A national drone-racing league equips its member clubs by tender. It needs a bare frame for a 5-inch first-person-view racing quadcopter. Club pilots fit their own motors, flight boards, camera, antenna and battery, then fly through gates and over damp grass, where falls are routine.

The frame must protect the boards and the motor leads from strikes and let cooling air through. Pilots change the camera angle between races. They must be able to reach the boards at the field without cutting the plug off the battery leads. A damaged camera mount must be replaceable without replacing the frame.

The maker is a small plastics moulding shop. It cannot lay up or cure carbon laminate, and it has no lost-core moulding.

| Need | Target or limit |
|---|---|
| Yearly volume | 3,000 frames |
| Motor diagonal | 214 mm, for 127 mm propellers |
| Bare frame in its case | within 200 × 200 × 50 mm |
| Bare mass | 80 g at most |
| Motors | four M3 screws on a 16 mm circle; base 25 mm; bell 31 mm, starting 3 mm above the seat; shaft end 6 mm |
| Motor leads | three per motor, 1.8 mm over insulation |
| Flight boards | M3 on 30.5 and 20 mm squares; boards 36 and 27 mm square; stack 20 mm high |
| Camera | body 14 × 14 × 8 mm, 12 mm lens, 18 mm long in all; M2 side holes 4.5 mm from the back |
| Camera angle | 30 to 80° above level, set by hand |
| Battery | 15 mm strap; two 14 AWG leads |
| Antenna | 8 mm across |
| Thrust | 14 N per motor |
| Hard landing | 50 N at any motor, downward or rearward; 50 N down on the top |
| Handling | 30 N rearward on the camera at its side holes |

**Design reasoning**

**What a fall does to an arm**

The motors stand on a rectangle of 148.5 × 154.5 mm, which gives the 214 mm diagonal. Neighbouring propellers then clear each other by 148.5 − 127 = 21.5 mm. The discs come within 214.3/2 − 63.5 = 43.6 mm of the centre, so everything tall must stay in a narrow body between them.

Thrust is the mild case. The front cover screws sit 68 mm from the motor axes, so 14 N bends the arm there by 0.95 N·m, and a 50 N knock by 3.4 N·m. A rearward knock puts only 50 × cos 44.5° = 36 N across the arm, so the downward knock sizes it.

**A hollow X instead of plates**

Carbon laminate is ruled out, so the arms must get their strength from depth. A flat moulded arm 5 mm thick would need 6 × 75/5² = 18 mm of width to reach a section modulus of 75 mm³. That is twice the width chosen, it lies in the propeller's wash, and the leads are still outside. I choose a box arm 8.8 mm wide at the seam and 9.5 mm deep, with the leads inside.

Separate arms could be replaced singly. But each root joint would carry 3.4 N·m, or 340 N on screws 10 mm apart, and would need heavy lugs. I make the X in one body and accept that a broken arm costs a base.

**Closing the box without a lost core**

A hollow X cannot be pulled off a solid core. An open channel can, but it twists too easily. Along the wall's mid-line, 6.7 × 7.1 mm, the closed box has a torsion constant of about 4 × 47.6² × 2.1/27.6 = 690 mm⁴. With the floor left off it is about 20.9 × 2.1³/3 = 65 mm⁴.

So I mould two shells and bond them on a seam 3 mm above the ground. The upper shell's outer skirt, 1.1 mm wide, is the only face that seats. This leaves 0.1 mm for adhesive at the pads and webs and beside a 0.9 mm tongue that stands up from the lower shell. Along the arms the tongue stops 0.4 mm short, because the shells may shrink unlike.

Both shells are PA6-GF30, injection moulded. At 3,000 a year a two-plate mould for each is reasonable. Glass-filled nylon is stiffer than unfilled plastics and takes primer and toughened epoxy. The roof is 2.5 mm thick and the arm walls 2.1 mm at the seam.

**Leads through the arm**

Three 1.8 mm leads bundle to 2.15 × 1.8 = 3.9 mm. The passage is 4.6 mm wide at the seam and 4.6 mm high. Where the boss round a cover screw's insert hangs into it, a dip in the floor keeps the 4.6 mm height.

The leads leave through a mouth 6.8 mm wide beside the motor. That cuts the arm's roof, so the shoulders beside it are solid, and a wedge on the lower shell is bonded into the mouth and leads the leads upward. At the centre they rise through two wells of 10 × 12 mm.

**Motor pads**

The pads are 5 mm thick. From the pad the arm rises on a ramp curved round the motor, leaving a flat seat just over 25 mm across. At the radius of a 31 mm bell the ramp stands 2.5 mm above the seat, so a bell that starts at 3 mm clears it. The centre hole is 6.5 mm. A small skid under each tip takes the scrapes when the tip lands first. On flat ground the battery touches first or, without one, the heads of the motor screws.

**Boards above, battery below**

The boards stand on a deck 1.7 mm below the arms' crest, which gives that height back to the stack. Solid webs carry the holes of both squares. The M3 heads sink 3.1 mm from below, clear of the battery, and bear on the upper shell.

The battery hangs underneath. Its strap passes through slots of 16.5 × 2.5 mm in both shells, so the pack does not hang on the bond. But the pack takes the falls, and a pierced lithium pack can burn. Before release it must get a tough shoe beneath it, proven in drop tests. The brief gives no size for the pack, so the shoe's outline, its thickness and its hold under the strap are still to be worked out on the clubs' own packs. The battery leads run back over the tail, held by a cable tie through two slots.

**Camera mount**

The camera turns on its own side holes, 23.5 mm above the ground. It reaches 18 − 4.5 = 13.5 mm ahead of them, so at 80° the lens tops out near 38 mm and largely sets the frame's height. The swinging collar passes 4 mm ahead of a 36 mm board.

Posts moulded on the base would save a piece, but a broken one would scrap the base. Instead a U of 1.5 mm aluminium 5052, laser cut and bent, is held by two tapping screws. Under the 30 N push, 14.1 mm above its seat, it tips about an edge 4 mm from the screws: 30 × 14.1/4 = 106 N, or 53 N each.

A TPU collar sits between the cheeks. M2 × 6 screws pass through cheek and collar and 2 mm into the camera, squeezing the collar so that it holds by friction. At 10 g a 4 g camera asks for 0.004 × 98 × 0.0045 = 0.002 N·m. I estimate 0.05 N·m of friction, still to be tested. Pegs in open notches end the travel at 30 and 80°.

**A canopy that leaves leaning forward**

The cover is a moulded polycarbonate egg, about 90 mm long and 43 mm wide, with four ears that saddle the arm roots. Its nose overhangs the rim by nearly 6 mm to shield the lens. A vertical pull would trap it in the mould, so it is pulled, and lifted off the frame, leaning 18° forward. Two halves would avoid that, but would put a joint along the back, where landings hit.

The wall is 1.2 mm, thickening to 1.7 mm at the hood. Flank slots, gills, screw holes and the antenna hole are routed after moulding. Arches under the edge let air through. The notch for the battery leads is open below, so the plug stays on.

**Bought parts, assembly and service**

The canopy screws are M2 × 4 button heads with a locking patch. They pass 1.6 mm of ear and engage 2.4 mm of the 2.5 mm inserts. The inserts are set hot before bonding, while their thin boss floors can be backed. The shells are then bonded, the bracket screwed down, the collar and pivot screws fitted, and the canopy lowered from ahead. The pilot takes out four screws to reach the boards and the camera.

**Check against the brief**

- **Volume:** 3,000 a year suits four moulds and one bent part, to which the battery's shoe is added; not costed.
- **Diagonal and case:** met as drawn, at 214 mm and about 174 × 180 × 43 mm. The shoe and the wider dome must keep within the 7 mm of height left.
- **Mass:** 68.5 g without the shoe, the wider dome and the thicker roof at the front inserts. These have 11.5 g between them and are still to be weighed.
- **Motors and leads:** met, with four 3.2 mm holes on the 16 mm circle, though the ramp clears a 31 mm bell by only 0.3 mm. A base that is flat out to 28 mm needs a shim.
- **Boards:** both hole squares, 30.5 and 20 mm, are met. Height is met for 27 mm boards at 20 mm, with an estimated 3 mm left under the dome, but missed for 36 mm boards, which get 13 mm. The narrow dome decides that. Before release it must be widened to clear a 36 mm board 20 mm above the deck, and its draw from the mould worked out again. The model still has the narrow dome and lacks the battery's shoe.
- **Camera fit:** an 18 mm camera has an estimated 0.5 mm to the canopy at the closest, to be tested. A 20 mm one brushes it during removal at 30°.
- **Camera angle:** the range is met by the stops, 30 to 80°. Turning it by hand should take 0.05/0.0135 = 3.7 N at the lens, which hangs on the friction test. At 80° the hood hides an estimated 3% of an 18 mm camera's view, and 15% of a 16 mm one's.
- **Battery and antenna:** strap, leads and antenna are met; the antenna hole is 8.2 mm. A pack that is safe in falls is missed until it has its shoe.
- **Thrust:** with an estimated 75 mm³ at the front insert, 955/75 = 13 MPa, against a strength of about 100 MPa when damp. The bond is to be tested.
- **Hard landing at a motor:** 3,410/75 = 45 MPa nominal. But the insert's hole raises this about 2.3 times at its edge, to some 105 MPa, so the roof may crack there. Before release the roof round the front inserts must be thickened, and the arm then tested. A harder crash can break an arm.
- **Hard landing on the top, strikes and cooling:** to be tested. The canopy covers the boards, and the arms cover the leads except at the mouths.
- **Camera push:** 53 N per bracket screw; pull-out is to be tested.
- **Mount replacement and access:** met. With canopy and collar off, two screws free the bracket, and the battery plug stays on.

The main weakness is stiffness. An arm with its motor should first vibrate at about 90 to 115 Hz, and lower when the nylon is damp. That lies between idle and hover speed, so the flight controller needs its notch or rpm filter. The canopy is not sealed, so boards flown over wet grass need a coating. Its screws drag on their locking patch, so they must be driven with a key until the heads just seat, and no further, or the ears dent. A card in each frame's box, still to be written, must tell the pilots to set the filter, coat the boards and drive the screws so.

design.py (build123d, millimetres) builds the pieces and their assembly, and ends with product, the parts list, where each made piece names the folder of its shop programs. Its other words: bodies: what moves as one, the first standing still; joins: how the copies of a body hold; joints: a tree, each at 0 in the pose drawn; after: joints that move first; holds_by: the pair that keeps a setting, or hand, or load; stops: copies that meet at the end of a range; order: each copy with the way it comes from, and how far; show: about six seconds of the product at work; comes_out: pulls right out; yearly: how many are made in a year; spec: the ratings, loads, sizes and flows of such a product; tools: tool points with their payload.

FILE: design.py
"""Bare frame of a 5-inch FPV racer: a hollow X base, a streamlined canopy and a tilting camera mount."""
import functools
import math

from build123d import *


# ---- Motor seats. An arm's own axes are u, outward from its motor, and v, across it.
MOTOR_X, MOTOR_Y, ARM_ANGLE = 74.25, 77.25, 44.5
SHAFT_HOLE = 6.5
MOTOR_CIRCLE, M3_HOLE = 16, 3.2  # four M3 on the 16 mm circle of 22xx to 25xx outrunners
M3_WIDE_HOLE = 3.4  # in the lower shell, which may be bonded a little out of line

# ---- Levels of the base; here two shells are bonded on its seam
UNDERSIDE, SEAM, PAD_TOP, CREST = 0.5, 3, 5.5, 10
SKIN, ARM_WALL, BORE = 2.5, 2.1, 4.5  # BORE: least height of the wire passages
# The lower shell's tongue laps inside the upper shell's skirt. Only the skirt seats, and so sets the bond line everywhere else
SKIRT, LAP, LAP_END, BOND = 1.1, 1.8, -20, 0.1
END_PLAY = 0.4  # along each arm, at the ends of tongue and wedge, as the two shells shrink unlike; the adhesive fills it
FLOOR, ROOF = SEAM - BOND, CREST - SKIN

# ---- Plan of the base at the seam: corners (u, v, radius) along one side of an arm, and (y, radius) on the centre line
ARM_HALF = 4.4
PAD_TIP, PAD_SIDE, PAD_NECK = (19.3, 0, 6.6), (1.3, 13.9, 11.4), (-17.5, ARM_HALF, 48)
FRONT_ROOT, WAIST, REAR_ROOT = (-71, ARM_HALF, 11), (-82.8, ARM_HALF, 24), (-66, ARM_HALF, 12)
NOSE, TAIL = (-40, 20), (39.5, 30)  # under the canopy
LOWER_ROOT, LOWER_NOSE = (-72.4, ARM_HALF, 12), (-46.4, 10)  # the lower shell reaches forward to close the canopy's nose
FLANGE, FLANGE_ROUND = 0.15, 2.2

# ---- Arms, pads and wire mouths
ARM_TAPER, ARM_ROUND, PAD_ROUND = 7, 3.3, 0.6
CHANNEL_TAPER, CHANNEL_ROUND = 1, 2
RAMP_TOP, RAMP_FOOT, RAMP_ROUND = 17, 13.6, 2  # radii about the motor: flat under a 25 mm base, and clear of a 31 mm bell
MOUTH_TOP, MOUTH_END, MOUTH_WIDE, MOUTH_ROUND = -17, -10.7, 6.8, 1.5
WEDGE_LONG, WEDGE_HIGH, WEDGE_TOE = 3.4, 2.4, 0.6  # bonded into the mouth: it leads the wires up and braces the neck
DIP_LONG, DIP_ROUND = 12, 2.4  # half axes of the hollow in the floor that takes the wires under an insert
SKID_ROOT, SKID_TOE = (11.5, 3.4, 4.2), (13.2, 1, 1.5)  # u, half length, half width
PLAY, LEAD_IN, DRAFT = 0.25, 0.3, 1  # PLAY: on each side, between two pieces that are each true to 0.1
EASE = 0.4  # chamfer on the edges that leads and strap bend over

# ---- Middle of the base
STACK_SQUARES, PILLAR = (30.5, 20), 8.4  # flight stacks on M3 screws; the dome takes 36 mm boards up to 13 above the deck
HEAD_HOLE, HEAD_DEEP = 6.2, 3.1  # sinks ISO 7380 and ISO 4762 M3 heads below the battery's seat
DECK, DECK_SKIN, DECK_LONG, DECK_WIDE = 8.3, 1.8, 38, 50
WELL_Y, WELL_LONG, WELL_WIDE, WELL_ROUND = 17, 12, 10, 1.2  # the motor leads come up through two wells
TIE_X, TIE_Y, TIE_LONG, TIE_WIDE = 5.5, 30, 5, 2.5  # a 2.5 mm cable tie holds the battery leads down on the tail
STRAP_X, STRAP_LONG, STRAP_WIDE, STRAP_WALL = 14.5, 16.5, 2.5, 1.6  # a 15 mm battery strap, which lies over the deck
SPRUE_BOSS = 4.5

# ---- Canopy. Its sections fan out from a line ahead of the nose: the first is the rim, the last the lens opening.
FAN_Y, FAN_STEP = -69, 4
DOME = [  # front, rear, half width, widest at, fullness ahead, fullness behind, ridge's height, ridge's half width
    (26.4, 111.6, 21.3, 0.51, 2.1, 4.0, 1.2, 7),
    (25.9, 108.9, 21.1, 0.51, 2.1, 4.0, 1.0, 7),
    (25.6, 107.0, 21.0, 0.51, 2.1, 4.0, 1.1, 7),
    (25.4, 103.2, 20.8, 0.52, 2.1, 4.0, 3.6, 7),
    (25.3, 98.2, 20.7, 0.56, 2.1, 3.7, 6.3, 7),
    (25.4, 90.9, 20.4, 0.61, 2.1, 3.2, 3.8, 7),
    (25.6, 80.9, 19.7, 0.63, 2.0, 2.6, 1.3, 7),
    (25.9, 70.3, 18.5, 0.64, 1.9, 2.1, 0.3, 6),
    (26.4, 63.4, 17.0, 0.65, 1.9, 1.9, 0.1, 5),
    (27.0, 59.3, 15.2, 0.67, 2.0, 1.8, 0.1, 4),
    (27.8, 57.2, 13.1, 0.70, 2.0, 1.8, 0.1, 3),
    (28.8, 56.6, 10.9, 0.73, 2.1, 1.9, 0.8, 3),
]
DOME_WALL, HOOD_WALL, EAR_WALL = 1.2, 1.7, 1  # the wall thickens toward the hood, which takes a landing on the back
HOOD_ROWS = (4, 8)  # between which it thickens
LEAN = 18  # the nose overhangs, so the canopy leaves its mould, and lifts off camera and stack, leaning so far forward
EAR_TOP, EAR_BLEND, LENS_ROUND, RIM = 11.6, 2.5, 0.5, SEAM + PLAY
EAR_ENDS = {-1: (-63.6, -6), 1: (-62.8, 15)}  # front and rear: u at the top, and lean
ARCH_TOP, EAR_HEM = 7.8, 5.5
# y, z of the open arch under each flank. It takes in the rear skirts of the front ears, which would lock the core
FLANK_ARCH = [(-31, 0), (-29.9, ARCH_TOP), (12, ARCH_TOP), (24, EAR_HEM), (36, EAR_HEM), (40, 0)]
FRONT_HEM = [(15, 0), (15, SEAM), (24, EAR_HEM), (40, EAR_HEM), (40, 0)]  # x, z: the edge rises from the nose to the front ears
# x, z of half the arch at the tail, with a notch for two 14 AWG battery leads. It is open below, so their plug stays on
TAIL_ARCH, TAIL_ARCH_Y = [(30.5, 0), (28, ARCH_TOP), (6, ARCH_TOP), (4.5, 13), (3, 14.5)], 33
LIP_Y, LIP_LONG, LIP_WIDE, LIP_HIGH, LIP_SPAN = 6, 62, 21.7, 1.3, 50  # over the flank arches: an ellipse's middle and half axes
# y, z, radius of the slot over each lip, which gives the speed controller's side pads and leads their room
WINDOW = [(-22, 11.5, 1.6), (-8, 10, 30), (11, 10, 6), (21, 15, 1.6), (-15, 15, 6)]
EAR_SCREWS = [(side * x, y) for x, y in ((25.6, -29.4), (26.2, 31.9)) for side in (1, -1)]
GILLS, GILL_WIDE = [((8, 20), (14, 15.2)), ((9, 22.8), (14.2, 19.6)), ((10.5, 25.6), (14.2, 23.8))], 1.2
ANTENNA_Y, ANTENNA_HOLE = 28, 8.2

# ---- Camera mount. It takes a nano camera with a 14 x 14 x 8 body and a 12 mm lens, up to 18 long in all (20 from a tilt
# of 35 degrees), which pivots on its own M2 side holes, 4.5 from its back
CAMERA_WIDE = 14
PIVOT_Y, PIVOT_Z = -31, 23.5
TILT, TILT_LOW, TILT_HIGH = 45, 30, 80
CRADLE_WIDE, CRADLE_HIGH, CRADLE_LONG, CRADLE_ROUND = 19, 17, 6, 0.8
PEG, PEG_RADIUS = 2.6, 6  # the stop peg, straight above the pivot when the lens is level
SHEET, BEND = 1.5, 1.5  # the bracket's thickness and inside radius
FOOT_Y, FOOT_LONG, FOOT_SUNK, FOOT_SCREW_X = -28, 8, 0.6, 3.2
CHEEK_ROUND, HORN = 3.5, 2.2
NOTCH_ROOT, NOTCH_TIP, NOTCH_ROUND = 4.4, 7.5, 0.8  # the first two from the pivot
FOOT_Z = CREST - FOOT_SUNK

# ---- Hardware
M2, M2_PITCH, M2_HOLE, M2_SNUG = 2, 0.4, 2.2, 1.7
EAR_HOLE, HEAD, HEAD_HIGH, KEY = 2.4, 3.5, 1.3, 1.3
CANOPY_SCREW, PIVOT_SCREW = 4, 6  # lengths
# The hole for an M2 heat-set insert is 0.4 under its 3.4 knurl. It has a shoulder, a sump for the melt and a closed floor
INSERT_HOLE, INSERT_LONG, SUMP, SUMP_FLOOR, INSERT_BOSS = 3, 2.5, 0.4, 0.6, 6
TAPPER, TAPPER_LONG, TAPPER_HEAD, TAPPER_HIGH = 2.2, 6.5, 4.2, 1.8
TAPPER_PILOT, TAPPER_HOLE, TAPPER_BOSS = 1.8, 2.4, 5.4


def arm_place(side, end):
    """At a motor's axis, with x outward along the arm. side and end are the signs of its x and y."""
    heading = math.atan2(end * math.sin(math.radians(ARM_ANGLE)), side * math.cos(math.radians(ARM_ANGLE)))
    return Location((side * MOTOR_X, end * MOTOR_Y, 0), math.degrees(heading))


CORNERS = [(side, end) for end in (-1, 1) for side in (1, -1)]
ARMS = [arm_place(*corner) for corner in CORNERS]
MOTORS = [(side * MOTOR_X, end * MOTOR_Y) for side, end in CORNERS]
STACK_HOLES = [(side * square / 2, end * square / 2) for square in STACK_SQUARES for side, end in CORNERS]
FOOT_SCREWS = [(side * FOOT_SCREW_X, FOOT_Y) for side in (1, -1)]
BOSS_FOOT = CREST - INSERT_LONG - SUMP - SUMP_FLOOR
UP = (Align.CENTER, Align.CENTER, Align.MIN)


def plan(grow=0.0, front_root=FRONT_ROOT, nose=NOSE):
    """The X of the base at the seam, grown by so much all round."""
    corners = []
    for end, first, last in ((-1, front_root, WAIST), (1, WAIST, REAR_ROOT)):
        outward = [(u, -v, r) for u, v, r in (first, PAD_NECK, PAD_SIDE, PAD_TIP)]
        for u, v, r in (*outward, PAD_SIDE, PAD_NECK, last):
            at = (arm_place(1, end) * Pos(u, v)).position
            corners.append((at.X, at.Y, r))
    corners = [(0, *nose), *corners, (0, *TAIL), *((-x, y, r) for x, y, r in reversed(corners))]
    with BuildSketch(Plane.XY.offset(SEAM)) as outline:
        with BuildLine():
            FilletPolyline([c[:2] for c in corners], radius=[c[2] for c in corners], close=True)
        make_face()
        if grow:
            offset(amount=grow)
    return outline.sketch


@functools.cache
def cross(grow, top, taper, radius):
    """The plan raised from the seam, with draft and a rounded top edge."""
    outline = plan(grow)
    with BuildPart() as form:
        extrude(outline, amount=top - SEAM)
        draft(form.faces().filter_by(Axis.Z, reverse=True), Plane.XY.offset(SEAM), taper)
        fillet(form.faces().sort_by(Axis.Z)[-1].edges(), radius)
    return form.part


def raised(sketch, high, taper):
    """Each face of a sketch on the seam, raised with draft."""
    solids = []
    for face in sketch.faces():
        with BuildPart() as prism:
            extrude(face, amount=high, dir=(0, 0, 1))
            draft(prism.faces().filter_by(Axis.Z, reverse=True), Plane.XY.offset(SEAM), taper)
        solids.append(prism.part)
    return solids


def along_arm(arm, corners, wide):
    """A profile (u, z) drawn across an arm."""
    with BuildPart() as prism:
        with BuildSketch(Plane(arm * Plane.XZ.location)):
            Polygon(*corners, align=None)
        extrude(amount=wide / 2, both=True)
    return prism.part


def beyond(u):
    """The plan of the four arms from u outward."""
    with BuildSketch(Plane.XY.offset(SEAM)) as ends:
        with Locations(*[arm * Pos(u, 0) for arm in ARMS]):
            Rectangle(PAD_TIP[0] - u, 2 * PAD_SIDE[1], align=(Align.MIN, Align.CENTER))
    return ends.sketch


def mouths(start, grow=0.0, end=MOUTH_END):
    """The plan of the four wire mouths, from start to their round end in the pad."""
    with BuildSketch(Plane.XY.offset(SEAM)) as slots:
        with Locations(*[arm * Pos((start + end) / 2, 0) for arm in ARMS]):
            RectangleRounded(end - start + 2 * grow, MOUTH_WIDE + 2 * grow, MOUTH_ROUND + grow)
    return slots.sketch


def seat_holes(motor_screw, stack_screw):
    """The motor seats and the stack holes, which go through both shells."""
    with BuildSketch() as holes:
        with Locations(*MOTORS):
            Circle(SHAFT_HOLE / 2)
            with PolarLocations(MOTOR_CIRCLE / 2, 4):
                Circle(motor_screw / 2)
        with Locations(*STACK_HOLES):
            Circle(stack_screw / 2)
    return holes.sketch


def strap_slots():
    """Through both shells, so that the battery hangs on the whole base and not on its seam"""
    with BuildSketch() as slots:
        with GridLocations(2 * STRAP_X, 0, 2, 1):
            SlotOverall(STRAP_LONG, STRAP_WIDE, rotation=90)
    return slots.sketch


def lead_ways():
    """In the roof: the wells for the motor leads, and the slots for the battery leads' tie"""
    with BuildSketch() as ways:
        with GridLocations(0, 2 * WELL_Y, 1, 2):
            RectangleRounded(WELL_WIDE, WELL_LONG, WELL_ROUND)
        with Locations((TIE_X, TIE_Y), (-TIE_X, TIE_Y)):
            SlotOverall(TIE_LONG, TIE_WIDE, rotation=90)
    return ways.sketch


@functools.cache
def base_skin():
    """The upper shell before it is hollowed: rounded arms that step down to the pads, the stack's deck and the bracket's seat."""
    blank = cross(0, CREST, ARM_TAPER, ARM_ROUND)
    above = 2 * CREST - PAD_TOP
    with BuildPart() as step:
        with BuildSketch(Plane.XZ) as ramp:
            Polygon((0, PAD_TOP), (RAMP_FOOT, PAD_TOP), (2 * RAMP_TOP - RAMP_FOOT, above), (0, above), align=None)
            fillet(ramp.vertices().sort_by_distance((RAMP_FOOT, PAD_TOP))[0], RAMP_ROUND)
        revolve(axis=Axis.Z)
        with Locations((0, 0, PAD_TOP)):
            Box(PAD_TIP[0], 4 * PAD_SIDE[1], above, align=(Align.MIN, Align.CENTER, Align.MIN))
    with BuildPart() as skin:
        add(blank)
        add([arm * step.part for arm in ARMS], mode=Mode.SUBTRACT)
        fillet(skin.edges(Select.NEW), PAD_ROUND)
        with BuildSketch(Plane.XY.offset(DECK)):
            Rectangle(DECK_WIDE, DECK_LONG)
        extrude(amount=CREST - DECK + 1, taper=-45, mode=Mode.SUBTRACT)
        with BuildSketch(Plane.XY.offset(FOOT_Z)):
            with Locations((0, FOOT_Y)):
                Rectangle(CRADLE_WIDE + 2 * SHEET, FOOT_LONG + PLAY)
        extrude(amount=2 * FOOT_SUNK, taper=-30, mode=Mode.SUBTRACT)
    return skin.part


def webs(grow=0.0):
    """The plan of what stands between roof and floor and is bonded to it: walls round stack screws and strap, and the bracket's boss"""
    large, small = (square / 2 for square in STACK_SQUARES)
    with BuildSketch(Plane.XY.offset(SEAM)) as pillars:
        for side, end in CORNERS:
            SlotCenterPoint((side * (large + small) / 2, end * (large + small) / 2), (side * large, end * large), PILLAR + 2 * grow)
        for side in (1, -1):
            for x, long in ((STRAP_X - STRAP_WIDE / 2 - STRAP_WALL, 2 * large), (large, 2 * large + PILLAR)):
                with Locations((side * (x + PILLAR), 0)):  # the ends of the longer one turn the leads toward the wells
                    Rectangle(2 * PILLAR, long + 2 * grow)
        SlotCenterPoint((0, FOOT_Y), FOOT_SCREWS[0], TAPPER_BOSS + 2 * grow)
    return pillars.sketch


@functools.cache
def base_room():
    """The hollow in the upper shell: a wire passage in each arm, with solid shoulders beside its mouth, and the rebate for the tongue."""
    blank, rebate = cross(-ARM_WALL, ROOF, CHANNEL_TAPER, CHANNEL_ROUND), plan(-SKIRT) - beyond(LAP_END)
    shoulders = extrude(beyond(LAP_END), amount=CREST) - raised(mouths(2 * LAP_END), CREST, DRAFT)
    openings, pillars = raised(mouths(MOUTH_TOP), CREST, DRAFT), raised(webs(), CREST - SEAM, -DRAFT)
    with BuildPart() as room:
        add(blank)
        add(shoulders, mode=Mode.SUBTRACT)
        add(openings)
        extrude(rebate, amount=LAP, dir=(0, 0, 1))
        with BuildSketch(Plane.XY.offset(DECK - DECK_SKIN)):
            Rectangle(DECK_WIDE, DECK_LONG + DECK_SKIN / 2)
        extrude(amount=SKIN, taper=-45, mode=Mode.SUBTRACT)
        add(pillars, mode=Mode.SUBTRACT)
        with Locations(*[(x, y, BOSS_FOOT) for x, y in EAR_SCREWS]):
            Cone(INSERT_BOSS / 2, INSERT_BOSS, INSERT_BOSS / 4, align=UP, mode=Mode.SUBTRACT)
    return room.part


def make_upper_shell():
    skin, room, holes, ways, slots = base_skin(), base_room(), seat_holes(M3_HOLE, M3_HOLE), lead_ways(), strap_slots()
    with BuildPart() as shell:
        add(skin)
        add(room, mode=Mode.SUBTRACT)
        extrude(ways, amount=2 * CREST, mode=Mode.SUBTRACT)
        chamfer(shell.edges(Select.NEW), EASE)
        extrude(slots, amount=CREST, mode=Mode.SUBTRACT)
        chamfer(shell.edges(Select.NEW).group_by(Axis.Z)[-1], EASE)
        extrude(holes, amount=CREST, mode=Mode.SUBTRACT)
        with Locations(*[(x, y, UNDERSIDE) for x, y in STACK_HOLES]):
            Cylinder(HEAD_HOLE / 2, HEAD_DEEP, align=UP, mode=Mode.SUBTRACT)
        with Locations(*[(x, y, CREST) for x, y in EAR_SCREWS]):
            CounterBoreHole(M2_HOLE / 2, INSERT_HOLE / 2, INSERT_LONG, INSERT_LONG + SUMP)
        with Locations(*[(x, y, FOOT_Z) for x, y in FOOT_SCREWS]):
            CounterSinkHole(TAPPER_PILOT / 2, TAPPER_PILOT / 2 + LEAD_IN, FOOT_Z, 90)
    return shell.part


def make_lower_shell():
    outline, holes, slots = plan(FLANGE, LOWER_ROOT, LOWER_NOSE), seat_holes(M3_WIDE_HOLE, HEAD_HOLE), strap_slots()
    bond = plan(-SKIRT)
    tongue = plan(-SKIRT - BOND) - plan(-ARM_WALL) - beyond(LAP_END - END_PLAY) - webs(2 * BOND)
    toe, top = MOUTH_END - WEDGE_LONG, FLOOR + WEDGE_HIGH
    wedge = [(MOUTH_END, FLOOR), (MOUTH_END, top), (MOUTH_END - 2 * WEDGE_TOE, top), (toe, FLOOR + WEDGE_TOE), (toe, FLOOR)]
    inside = Pos(0, 0, -BOND) * (Part() + raised(mouths(2 * LAP_END, -BOND, MOUTH_END - END_PLAY + BOND), CREST, DRAFT))
    wedges = [along_arm(arm, wedge, MOUTH_WIDE) & inside for arm in ARMS]
    with BuildPart() as dip:
        with BuildSketch():
            Ellipse(DIP_LONG, DIP_ROUND)
            split(bisect_by=Plane.XZ)
        revolve(axis=Axis.X)
    with BuildPart() as shell:
        extrude(outline, amount=UNDERSIDE - SEAM)
        fillet(shell.faces().sort_by(Axis.Z)[0].edges(), FLANGE_ROUND)
        for arm in ARMS:  # a skid under each tip takes the scrapes
            for (u, long, wide), z in ((SKID_ROOT, UNDERSIDE + FLANGE_ROUND), (SKID_TOE, 0)):
                with BuildSketch(Plane(arm * Pos(u, 0, z))):
                    Ellipse(long, wide)
            loft()
        extrude(bond, amount=-BOND, mode=Mode.SUBTRACT)
        for arm, screw in zip(ARMS, EAR_SCREWS):
            u = (arm.inverse() * Pos(screw)).position.X
            add(arm * Pos(u, 0, BOSS_FOOT - BORE - BOND + DIP_ROUND) * dip.part, mode=Mode.SUBTRACT)
        extrude(Pos(0, 0, -BOND) * tongue, amount=LAP, dir=(0, 0, 1))
        add(wedges)
        with Locations((0, 0, FLOOR)):  # the sprue is cut off on this boss
            Cone(SPRUE_BOSS / 2, SPRUE_BOSS / 2 - PLAY, WEDGE_HIGH, align=UP)
        extrude(holes, amount=SEAM, mode=Mode.SUBTRACT)
        extrude(slots, amount=SEAM, mode=Mode.SUBTRACT)
        chamfer(shell.edges(Select.NEW).group_by(Axis.Z)[0], EASE)
    return shell.part


def fan_plane(t):
    """Plane of the canopy's section at row t: x across, y away from the line that the sections fan out from."""
    return Plane(Location((0, FAN_Y, SEAM), (t * FAN_STEP, 0, 0)))


def faired(t):
    """The sizes of DOME at row t, which may lie between two rows, on a cubic B-spline."""
    before, after = ([2 * a - b for a, b in zip(*pair)] for pair in (DOME[:2], DOME[:-3:-1]))
    k = min(int(t), len(DOME) - 2)
    f = t - k
    weights = ((1 - f) ** 3, 3 * f**3 - 6 * f**2 + 4, 3 * (f + f**2 - f**3) + 1, f**3)
    return [sum(w * size for w, size in zip(weights, column)) / 6 for column in zip(*[before, *DOME, after][k:k + 4])]


def dome_points(t, count=24):
    """One side of the section at row t, from front to rear: two quarter superellipses, and the ridge of the back."""
    front, rear, half, widest, ahead, behind, ridge, ridge_half = faired(t)
    middle, points = front + widest * (rear - front), []
    for i in range(count + 1):
        across, along = math.sin(math.pi * i / count), -math.cos(math.pi * i / count)
        full, length = (behind, rear - middle) if along > 0 else (ahead, middle - front)
        reach = (abs(across) ** full + abs(along) ** full) ** (-1 / full)
        x = half * reach * across
        y = middle + length * reach * along + (along > 0) * ridge * math.exp(-((x / ridge_half) ** 2))
        points.append(fan_plane(t).from_local_coords((x, y, 0)))
    return points


def flanks(egg):
    """The two lofted faces of the egg, the one on +x last."""
    return egg.faces().filter_by(GeomType.BSPLINE).sort_by(SortBy.AREA)[-2:].sort_by(Axis.X)


@functools.cache
def dome(inside=False):
    """The canopy's egg, or the room in it."""
    sections, skin = [], flanks(dome())[-1] if inside else None
    for t in (k / 2 for k in range(2 * len(DOME) - 1)):
        points = dome_points(t)
        if inside:
            share = min(max((t - HOOD_ROWS[0]) / (HOOD_ROWS[1] - HOOD_ROWS[0]), 0), 1)
            wall, up = DOME_WALL + share * (HOOD_WALL - DOME_WALL), fan_plane(t).z_dir
            slants = [n - up * n.dot(up) for n in map(skin.normal_at, points)]
            points = [p - s * (wall / s.dot(s)) for p, s in zip(points, slants)]
        ends = [Vector(points[1].X, 0, 0), Vector(-points[-2].X, 0, 0)]
        side = Edge.make_spline(points, ends, parameters=list(range(len(points))), scale=False)
        sections.append(Wire([side, side.mirror(Plane.YZ)]))
    return Solid.make_loft(sections)


@functools.cache
def saddle(wall, top):
    """The middle of the base's X, grown by a wall and cut off at the ends of the ears."""
    blank, arms = cross(PLAY + wall, top, ARM_TAPER, ARM_ROUND + wall), []
    for side, end in CORNERS:
        u, lean = EAR_ENDS[end]
        outer = [(u + EAR_TOP * math.tan(math.radians(lean)), 0), (PAD_TIP[0], 0), (PAD_TIP[0], 2 * EAR_TOP),
                 (u - EAR_TOP * math.tan(math.radians(lean)), 2 * EAR_TOP)]
        arms.append(along_arm(arm_place(side, end), outer, 4 * PAD_SIDE[1]))
    with BuildPart() as middle:
        add(blank)
        add(arms, mode=Mode.SUBTRACT)
    return middle.part


@functools.cache
def canopy_skin():
    """The canopy as a solid: the egg, blended into its four ears, with a lip on each flank."""
    egg, ears = dome(), saddle(EAR_WALL, EAR_TOP)
    with BuildPart() as lip:
        with BuildSketch(Plane.XY.offset(ARCH_TOP / 2)):
            with Locations((0, LIP_Y)):
                Ellipse(LIP_WIDE, LIP_LONG)
        extrude(amount=ARCH_TOP / 2 + LIP_HIGH)
        fillet(lip.faces().sort_by(Axis.Z)[-1].edges(), LIP_HIGH / 2)
        Box(4 * LIP_WIDE, LIP_SPAN, 4 * ARCH_TOP, mode=Mode.INTERSECT)
    with BuildPart() as skin:
        add(egg)
        add(ears)
        fillet([e for e in flanks(skin).edges() if SEAM + PLAY < e.center().Z < EAR_TOP + PLAY and abs(e.center().X) > PLAY], EAR_BLEND)
        fillet(skin.faces().filter_by(GeomType.PLANE).sort_by(Axis.Z)[-1].edges(), LENS_ROUND)
        add(lip.part)
    return skin.part


def arches(reach=60):
    """What is open under the canopy's edge: on the flanks, ahead of the front ears and at the tail."""
    with BuildPart() as gaps:
        with BuildSketch(Plane.YZ):
            Polygon(*FLANK_ARCH, align=None)
        extrude(amount=reach, both=True)
        with BuildSketch(Plane.XZ):
            Polygon(*reversed(FRONT_HEM), align=None)
            mirror(about=Plane.YZ)
        extrude(amount=reach, dir=(0, -1, 0))
        with BuildSketch(Plane.XZ.offset(-TAIL_ARCH_Y)):
            Polygon(*TAIL_ARCH, *((-x, z) for x, z in reversed(TAIL_ARCH)), align=None)
        extrude(amount=reach, dir=(0, 1, 0))
    return gaps.part


def window():
    with BuildSketch(Plane.YZ) as opening:
        with BuildLine():
            FilletPolyline([corner[:2] for corner in WINDOW], radius=[corner[2] for corner in WINDOW], close=True)
        make_face()
    return opening.sketch


def make_canopy():
    skin, rooms, gaps, opening = canopy_skin(), [dome(inside=True), saddle(0, CREST)], arches(), window()
    with BuildPart() as canopy:
        add(skin)
        for room in (*rooms, gaps):
            add(room, mode=Mode.SUBTRACT)
        split(bisect_by=Plane.XY.offset(RIM))
        extrude(opening, amount=2 * LIP_WIDE, both=True, mode=Mode.SUBTRACT)
        with BuildSketch(Plane.XY.offset(CREST)):
            with Locations(*EAR_SCREWS):
                Circle(EAR_HOLE / 2)
        extrude(amount=2 * (EAR_TOP - CREST), mode=Mode.SUBTRACT)
        with BuildSketch(Plane.XY.offset(2 * CREST)):
            for (x0, y0), (x1, y1) in GILLS:
                SlotCenterPoint(((x0 + x1) / 2, (y0 + y1) / 2), (x1, y1), GILL_WIDE)
            mirror(about=Plane.YZ)
            with Locations((0, ANTENNA_Y)):
                Circle(ANTENNA_HOLE / 2)
        extrude(amount=2 * CREST, mode=Mode.SUBTRACT)
    return canopy.part


def by_peg(tilt, radius, aside=0):
    """A point (y, z) so far out along the line from the pivot to the peg at this tilt, and so far beside it."""
    return tuple((Rot(0, 0, 90 - tilt) * Pos(radius, aside)).position)[:2]


def cheek():
    """One side of the bracket, about the pivot, with x toward the tail and y up. Its notch stops the cradle's peg"""
    front, rear = (FOOT_Y - PIVOT_Y + way * FOOT_LONG / 2 for way in (-1, 1))
    foot, knee = FOOT_Z - PIVOT_Z, FOOT_Z - PIVOT_Z + BEND + 3 * SHEET
    corners = [((front, foot), 0), ((rear, foot), 0), ((rear, knee), CHEEK_ROUND),
               (by_peg(TILT_HIGH, NOTCH_TIP, -PEG / 2), NOTCH_ROUND), (by_peg(TILT_HIGH, NOTCH_ROOT, -PEG / 2), NOTCH_ROUND),
               (by_peg(TILT_LOW, NOTCH_ROOT, PEG / 2), NOTCH_ROUND), (by_peg(TILT_LOW, NOTCH_TIP, PEG / 2), NOTCH_ROUND),
               (by_peg(TILT_LOW, NOTCH_TIP, PEG / 2 + HORN), NOTCH_ROUND),
               ((-CHEEK_ROUND - HORN / 2, 0), CHEEK_ROUND), ((front, knee), CHEEK_ROUND)]
    with BuildSketch() as side:
        with BuildLine():
            FilletPolyline([at for at, _ in corners], radius=[radius for _, radius in corners], close=True)
        make_face()
        Circle(M2_HOLE / 2, mode=Mode.SUBTRACT)
    return side.sketch


def make_bracket():
    """A U of sheet about the pivot, which is x. It is screwed to the base, so a bent one is replaced"""
    side, foot = cheek(), FOOT_Z - PIVOT_Z
    with BuildPart() as bracket:
        with BuildSketch(Plane.XZ):
            with Locations((0, foot)):
                RectangleRounded(CRADLE_WIDE + 2 * SHEET, 2 * PIVOT_Z, BEND + SHEET, align=(Align.CENTER, Align.MIN))
            with Locations((0, foot + SHEET)):
                RectangleRounded(CRADLE_WIDE, 2 * PIVOT_Z, BEND, align=(Align.CENTER, Align.MIN), mode=Mode.SUBTRACT)
        extrude(amount=2 * FOOT_LONG, both=True)
        extrude(Plane.YZ * side, amount=CRADLE_WIDE, both=True, mode=Mode.INTERSECT)
        with Locations(*[(x, y - PIVOT_Y, foot + SHEET) for x, y in FOOT_SCREWS]):
            Hole(TAPPER_HOLE / 2, SHEET)
    return bracket.part


def make_cradle(drilled=True):
    """A soft collar about the pivot, which is x; the lens looks along -y. The pivot screws stay in its snug holes and go on
    2 mm into the camera, so that they squeeze its sides against the bracket as a friction spring"""
    with BuildPart() as cradle:
        with BuildSketch(Plane.XZ):
            RectangleRounded(CRADLE_WIDE, CRADLE_HIGH, CRADLE_ROUND)
            Rectangle(CAMERA_WIDE, CAMERA_WIDE, mode=Mode.SUBTRACT)
        extrude(amount=CRADLE_LONG / 2, both=True)
        chamfer([edge for face in cradle.faces().filter_by(Axis.Y) for edge in face.edges()], LEAD_IN)
        with BuildSketch(Plane.YZ.offset(CRADLE_WIDE / 2)):
            with Locations(by_peg(0, PEG_RADIUS)):
                Circle(PEG / 2)
        extrude(amount=SHEET)
        chamfer(cradle.faces().sort_by(Axis.X)[-1].edges(), LEAD_IN)
        mirror(about=Plane.YZ)
        if drilled:
            with Locations(Plane.YZ):
                Hole(M2_SNUG / 2)
    return cradle.part


def make_screw(length):
    """M2 button head screw with a hexagon socket."""
    with BuildPart() as screw:
        with BuildSketch(Plane.XZ):
            with BuildLine():
                Polyline((HEAD / 4, HEAD_HIGH), (0, HEAD_HIGH), (0, -length), (M2 / 2 - M2_PITCH / 2, -length),
                         (M2 / 2, M2_PITCH / 2 - length), (M2 / 2, 0), (HEAD / 2, 0), (HEAD / 2, HEAD_HIGH / 4))
                RadiusArc((HEAD / 2, HEAD_HIGH / 4), (HEAD / 4, HEAD_HIGH), -HEAD / 2)
            make_face()
        revolve(axis=Axis.Z)
        with BuildSketch(Plane.XY.offset(HEAD_HIGH)):
            RegularPolygon(KEY / 2, 6, major_radius=False)
        extrude(amount=-0.7 * HEAD_HIGH, mode=Mode.SUBTRACT)
    return screw.part


def make_tapper():
    """ST2.2 pan head screw with a cross recess."""
    with BuildPart() as screw:
        with BuildSketch(Plane.XZ) as half:
            Polygon((0, -TAPPER_LONG), (TAPPER / 10, -TAPPER_LONG), (TAPPER / 2, 0.8 * TAPPER - TAPPER_LONG), (TAPPER / 2, 0),
                    (TAPPER_HEAD / 2, 0), (TAPPER_HEAD / 2, TAPPER_HIGH), (0, TAPPER_HIGH), align=None)
            fillet(half.vertices().sort_by_distance((TAPPER_HEAD / 2, TAPPER_HIGH))[0], TAPPER_HIGH / 2)
        revolve(axis=Axis.Z)
        with BuildSketch(Plane.XY.offset(TAPPER_HIGH)):
            for turn in (0, 90):
                Rectangle(TAPPER, TAPPER / 4, rotation=turn)
        extrude(amount=-TAPPER_HIGH / 2, mode=Mode.SUBTRACT)
    return screw.part


def make_insert():
    """Downward from z = 0. The knurl, which melts its way into the wall of the hole, is left off"""
    with BuildPart() as insert:
        with BuildSketch():
            Circle(INSERT_HOLE / 2)
            Circle(M2 / 2, mode=Mode.SUBTRACT)
        extrude(amount=-INSERT_LONG)
    return insert.part


def on_pivot(side, x):
    """On the camera's pivot, x from the middle, with z pointing outward."""
    return Location((side * x, PIVOT_Y, PIVOT_Z), (0, side * 90, 0))


if __name__ == "__main__":
    insert, tapper = make_insert(), make_tapper()
    canopy_screw, pivot_screw = make_screw(CANOPY_SCREW), make_screw(PIVOT_SCREW)
    assembly = Compound(children=[
        Location() * make_lower_shell(),  # Lower shell-1
        Location() * make_upper_shell(),  # Upper shell-1
        Location() * make_canopy(),  # Canopy-1
        *[Location((x, y, CREST)) * insert for x, y in EAR_SCREWS],  # Insert
        *[Location((x, y, EAR_TOP)) * canopy_screw for x, y in EAR_SCREWS],  # Canopy screw
        Location((0, PIVOT_Y, PIVOT_Z)) * make_bracket(),  # Camera bracket-1
        *[Location((x, y, FOOT_Z + SHEET)) * tapper for x, y in FOOT_SCREWS],  # Bracket screw
        Location((0, PIVOT_Y, PIVOT_Z), (-TILT, 0, 0)) * make_cradle(),  # Camera cradle-1
        *[on_pivot(side, CRADLE_WIDE / 2 + SHEET) * pivot_screw for side in (1, -1)],  # Pivot screw
    ])


def button_screw(length, pitch=M2_PITCH):
    """Bought with a locking patch on the thread, against the rotors' vibration"""
    return {"bought": f"button head socket screw M2x{length}, stainless A2, with nylon thread lock patch to DIN 267-28",
            "material": "stainless steel 304", "finish": "stainless steel",
            "threads": [{"male": True, "d": M2, "pitch": pitch, "from": [0, 0, 0], "to": [0, 0, -length]}]}


SCREWS = ["front left screw", "front right screw", "rear left screw", "rear right screw"]
LIFT = 35
THRUST, KNOCK, FINGER = 14, 50, 30  # newtons: one motor; a hard landing; a finger on the camera
LIFT_WAY = [0, -math.sin(math.radians(LEAN)), math.cos(math.radians(LEAN))]
CAMERA_AT = [0, PIVOT_Y, PIVOT_Z]
UNSCREWED = 360 * (LIFT + CANOPY_SCREW + 1) / M2_PITCH

# The frame is sold bare, so it has no drives, boards or cables. It has their seats and ways: four motor pads, a passage in each
# arm for three 20 AWG leads, two wells and two hole squares for the stack, strap slots, a hole for the antenna, and a notch in the
# tail, where the battery leads leave behind the pack.
product = {
    "name": "5-inch FPV racing frame, 214 mm",
    "yearly": 3000,
    "pieces": {
        "Lower shell": {"folder": "lower_shell", "material": "PA6-GF30", "finish": "#101114 gloss paint"},
        "Upper shell": {"folder": "upper_shell", "material": "PA6-GF30", "finish": "#101114 gloss paint"},
        "Canopy": {"folder": "canopy", "material": "PC", "finish": "#101114 gloss paint"},
        "Camera bracket": {"folder": "camera_bracket", "material": "aluminium 5052-H32", "finish": "black anodised"},
        "Camera cradle": {"folder": "camera_cradle", "material": "TPU", "finish": "#0a0a0c plastic"},
        "Insert": {"bought": f"INSERT M2x{INSERT_LONG}"},
        "Bracket screw": {"bought": f"TAPPING {TAPPER}x{TAPPER_LONG}", "finish": "blackened steel"},
        "Canopy screw": button_screw(CANOPY_SCREW),
        "Pivot screw": button_screw(PIVOT_SCREW, -M2_PITCH),  # it forms its own thread in the soft cradle
    },
    "bodies": {
        "base": ["Lower shell-1", "Upper shell-1"],
        "canopy": ["Canopy-1"],
        "cradle": ["Camera cradle-1", "Pivot screw-1", "Pivot screw-2"],
        **{screw: [f"Canopy screw-{k}"] for k, screw in enumerate(SCREWS, 1)},
    },
    "joins": [
        # Toughened epoxy on primed faces: the lap, the pads, the wedges and the webs
        ["Upper shell-1", "Lower shell-1", "glue"],
        *[[f"Insert-{k}", "Upper shell-1", "press"] for k in (1, 2, 3, 4)],  # set hot, down to the shoulder
    ],
    "joints": [
        {"name": "camera tilt", "type": "hinge", "on": "base", "moves": "cradle", "at": [0, PIVOT_Y, PIVOT_Z], "axis": [-1, 0, 0],
         "range": [TILT_LOW - TILT, TILT_HIGH - TILT], "holds_by": ["Camera cradle-1", "Camera bracket-1"]},
        *[{"name": screw, "type": "screw", "on": "base", "moves": screw, "at": [x, y, EAR_TOP], "axis": [0, 0, 1], "pitch": M2_PITCH,
           "range": [0, UNSCREWED], "comes_out": True} for screw, (x, y) in zip(SCREWS, EAR_SCREWS)],
        {"name": "canopy lift", "type": "slide", "on": "base", "moves": "canopy", "at": [0, 0, CREST], "axis": LIFT_WAY,
         "range": [0, LIFT], "comes_out": True, "holds_by": "hand", "after": dict.fromkeys(SCREWS, UNSCREWED)},
    ],
    "tools": [{"on": "Camera cradle-1", "at": CAMERA_AT, "payload_kg": 0.004}],
    "stops": [{"joint": "camera tilt", "at": tilt - TILT, "between": ["Camera cradle-1", "Camera bracket-1"]} for tilt in (TILT_LOW, TILT_HIGH)],
    "order": [
        {"put": ["Lower shell-1"]},
        {"group": "roof", "steps": [  # the inserts are set before bonding, while their bosses can be backed
            {"put": ["Upper shell-1"]},
            {"put": [f"Insert-{k}" for k in (1, 2, 3, 4)], "from": [0, 0, 1], "travel": 10}]},
        {"put": ["@roof"], "from": [0, 0, 1], "travel": 10},
        {"put": ["Camera bracket-1"], "from": [0, 0, 1], "travel": 10},
        {"put": ["Bracket screw-1", "Bracket screw-2"], "from": [0, 0, 1], "travel": 10},
        {"put": ["Camera cradle-1"], "from": [0, *by_peg(TILT, 1)], "travel": 25},
        *[{"put": [f"Pivot screw-{k}"], "from": [side, 0, 0], "travel": 10} for k, side in ((1, 1), (2, -1))],
        {"put": ["Canopy-1"], "from": LIFT_WAY, "travel": LIFT},
        {"put": [f"Canopy screw-{k}" for k in (1, 2, 3, 4)], "from": [0, 0, 1], "travel": 10},
    ],
    "show": [
        {"move": {"camera tilt": TILT_LOW - TILT}, "seconds": 0.6},
        {"move": dict.fromkeys(SCREWS, UNSCREWED), "seconds": 1},
        {"move": {"canopy lift": LIFT}, "seconds": 1},
        {"move": {"camera tilt": TILT_HIGH - TILT}, "seconds": 1},
        {"move": {"camera tilt": 0}, "seconds": 0.6},
        {"move": {"canopy lift": 0}, "seconds": 1},
        {"move": dict.fromkeys(SCREWS, 0), "seconds": 1},
    ],
    "spec": {
        "grams": 68.5,
        "mates": [["Upper shell-1", f"PCD {MOTOR_CIRCLE}"], *[["Upper shell-1", f"holes {square}"] for square in STACK_SQUARES]],
        "loads": [
            *[{"on": "Upper shell-1", "newtons": THRUST, "way": [0, 0, 1], "at": [x, y, PAD_TOP]} for x, y in MOTORS],
            *[{"on": "Upper shell-1", "newtons": KNOCK, "way": way, "at": [*MOTORS[0], PAD_TOP]} for way in ([0, 1, 0], [0, 0, -1])],
            {"on": "Canopy-1", "newtons": KNOCK, "way": [0, 0, -1]},
            {"on": "Camera cradle-1", "newtons": FINGER, "way": [0, 1, 0], "at": CAMERA_AT},
        ],
    },
}
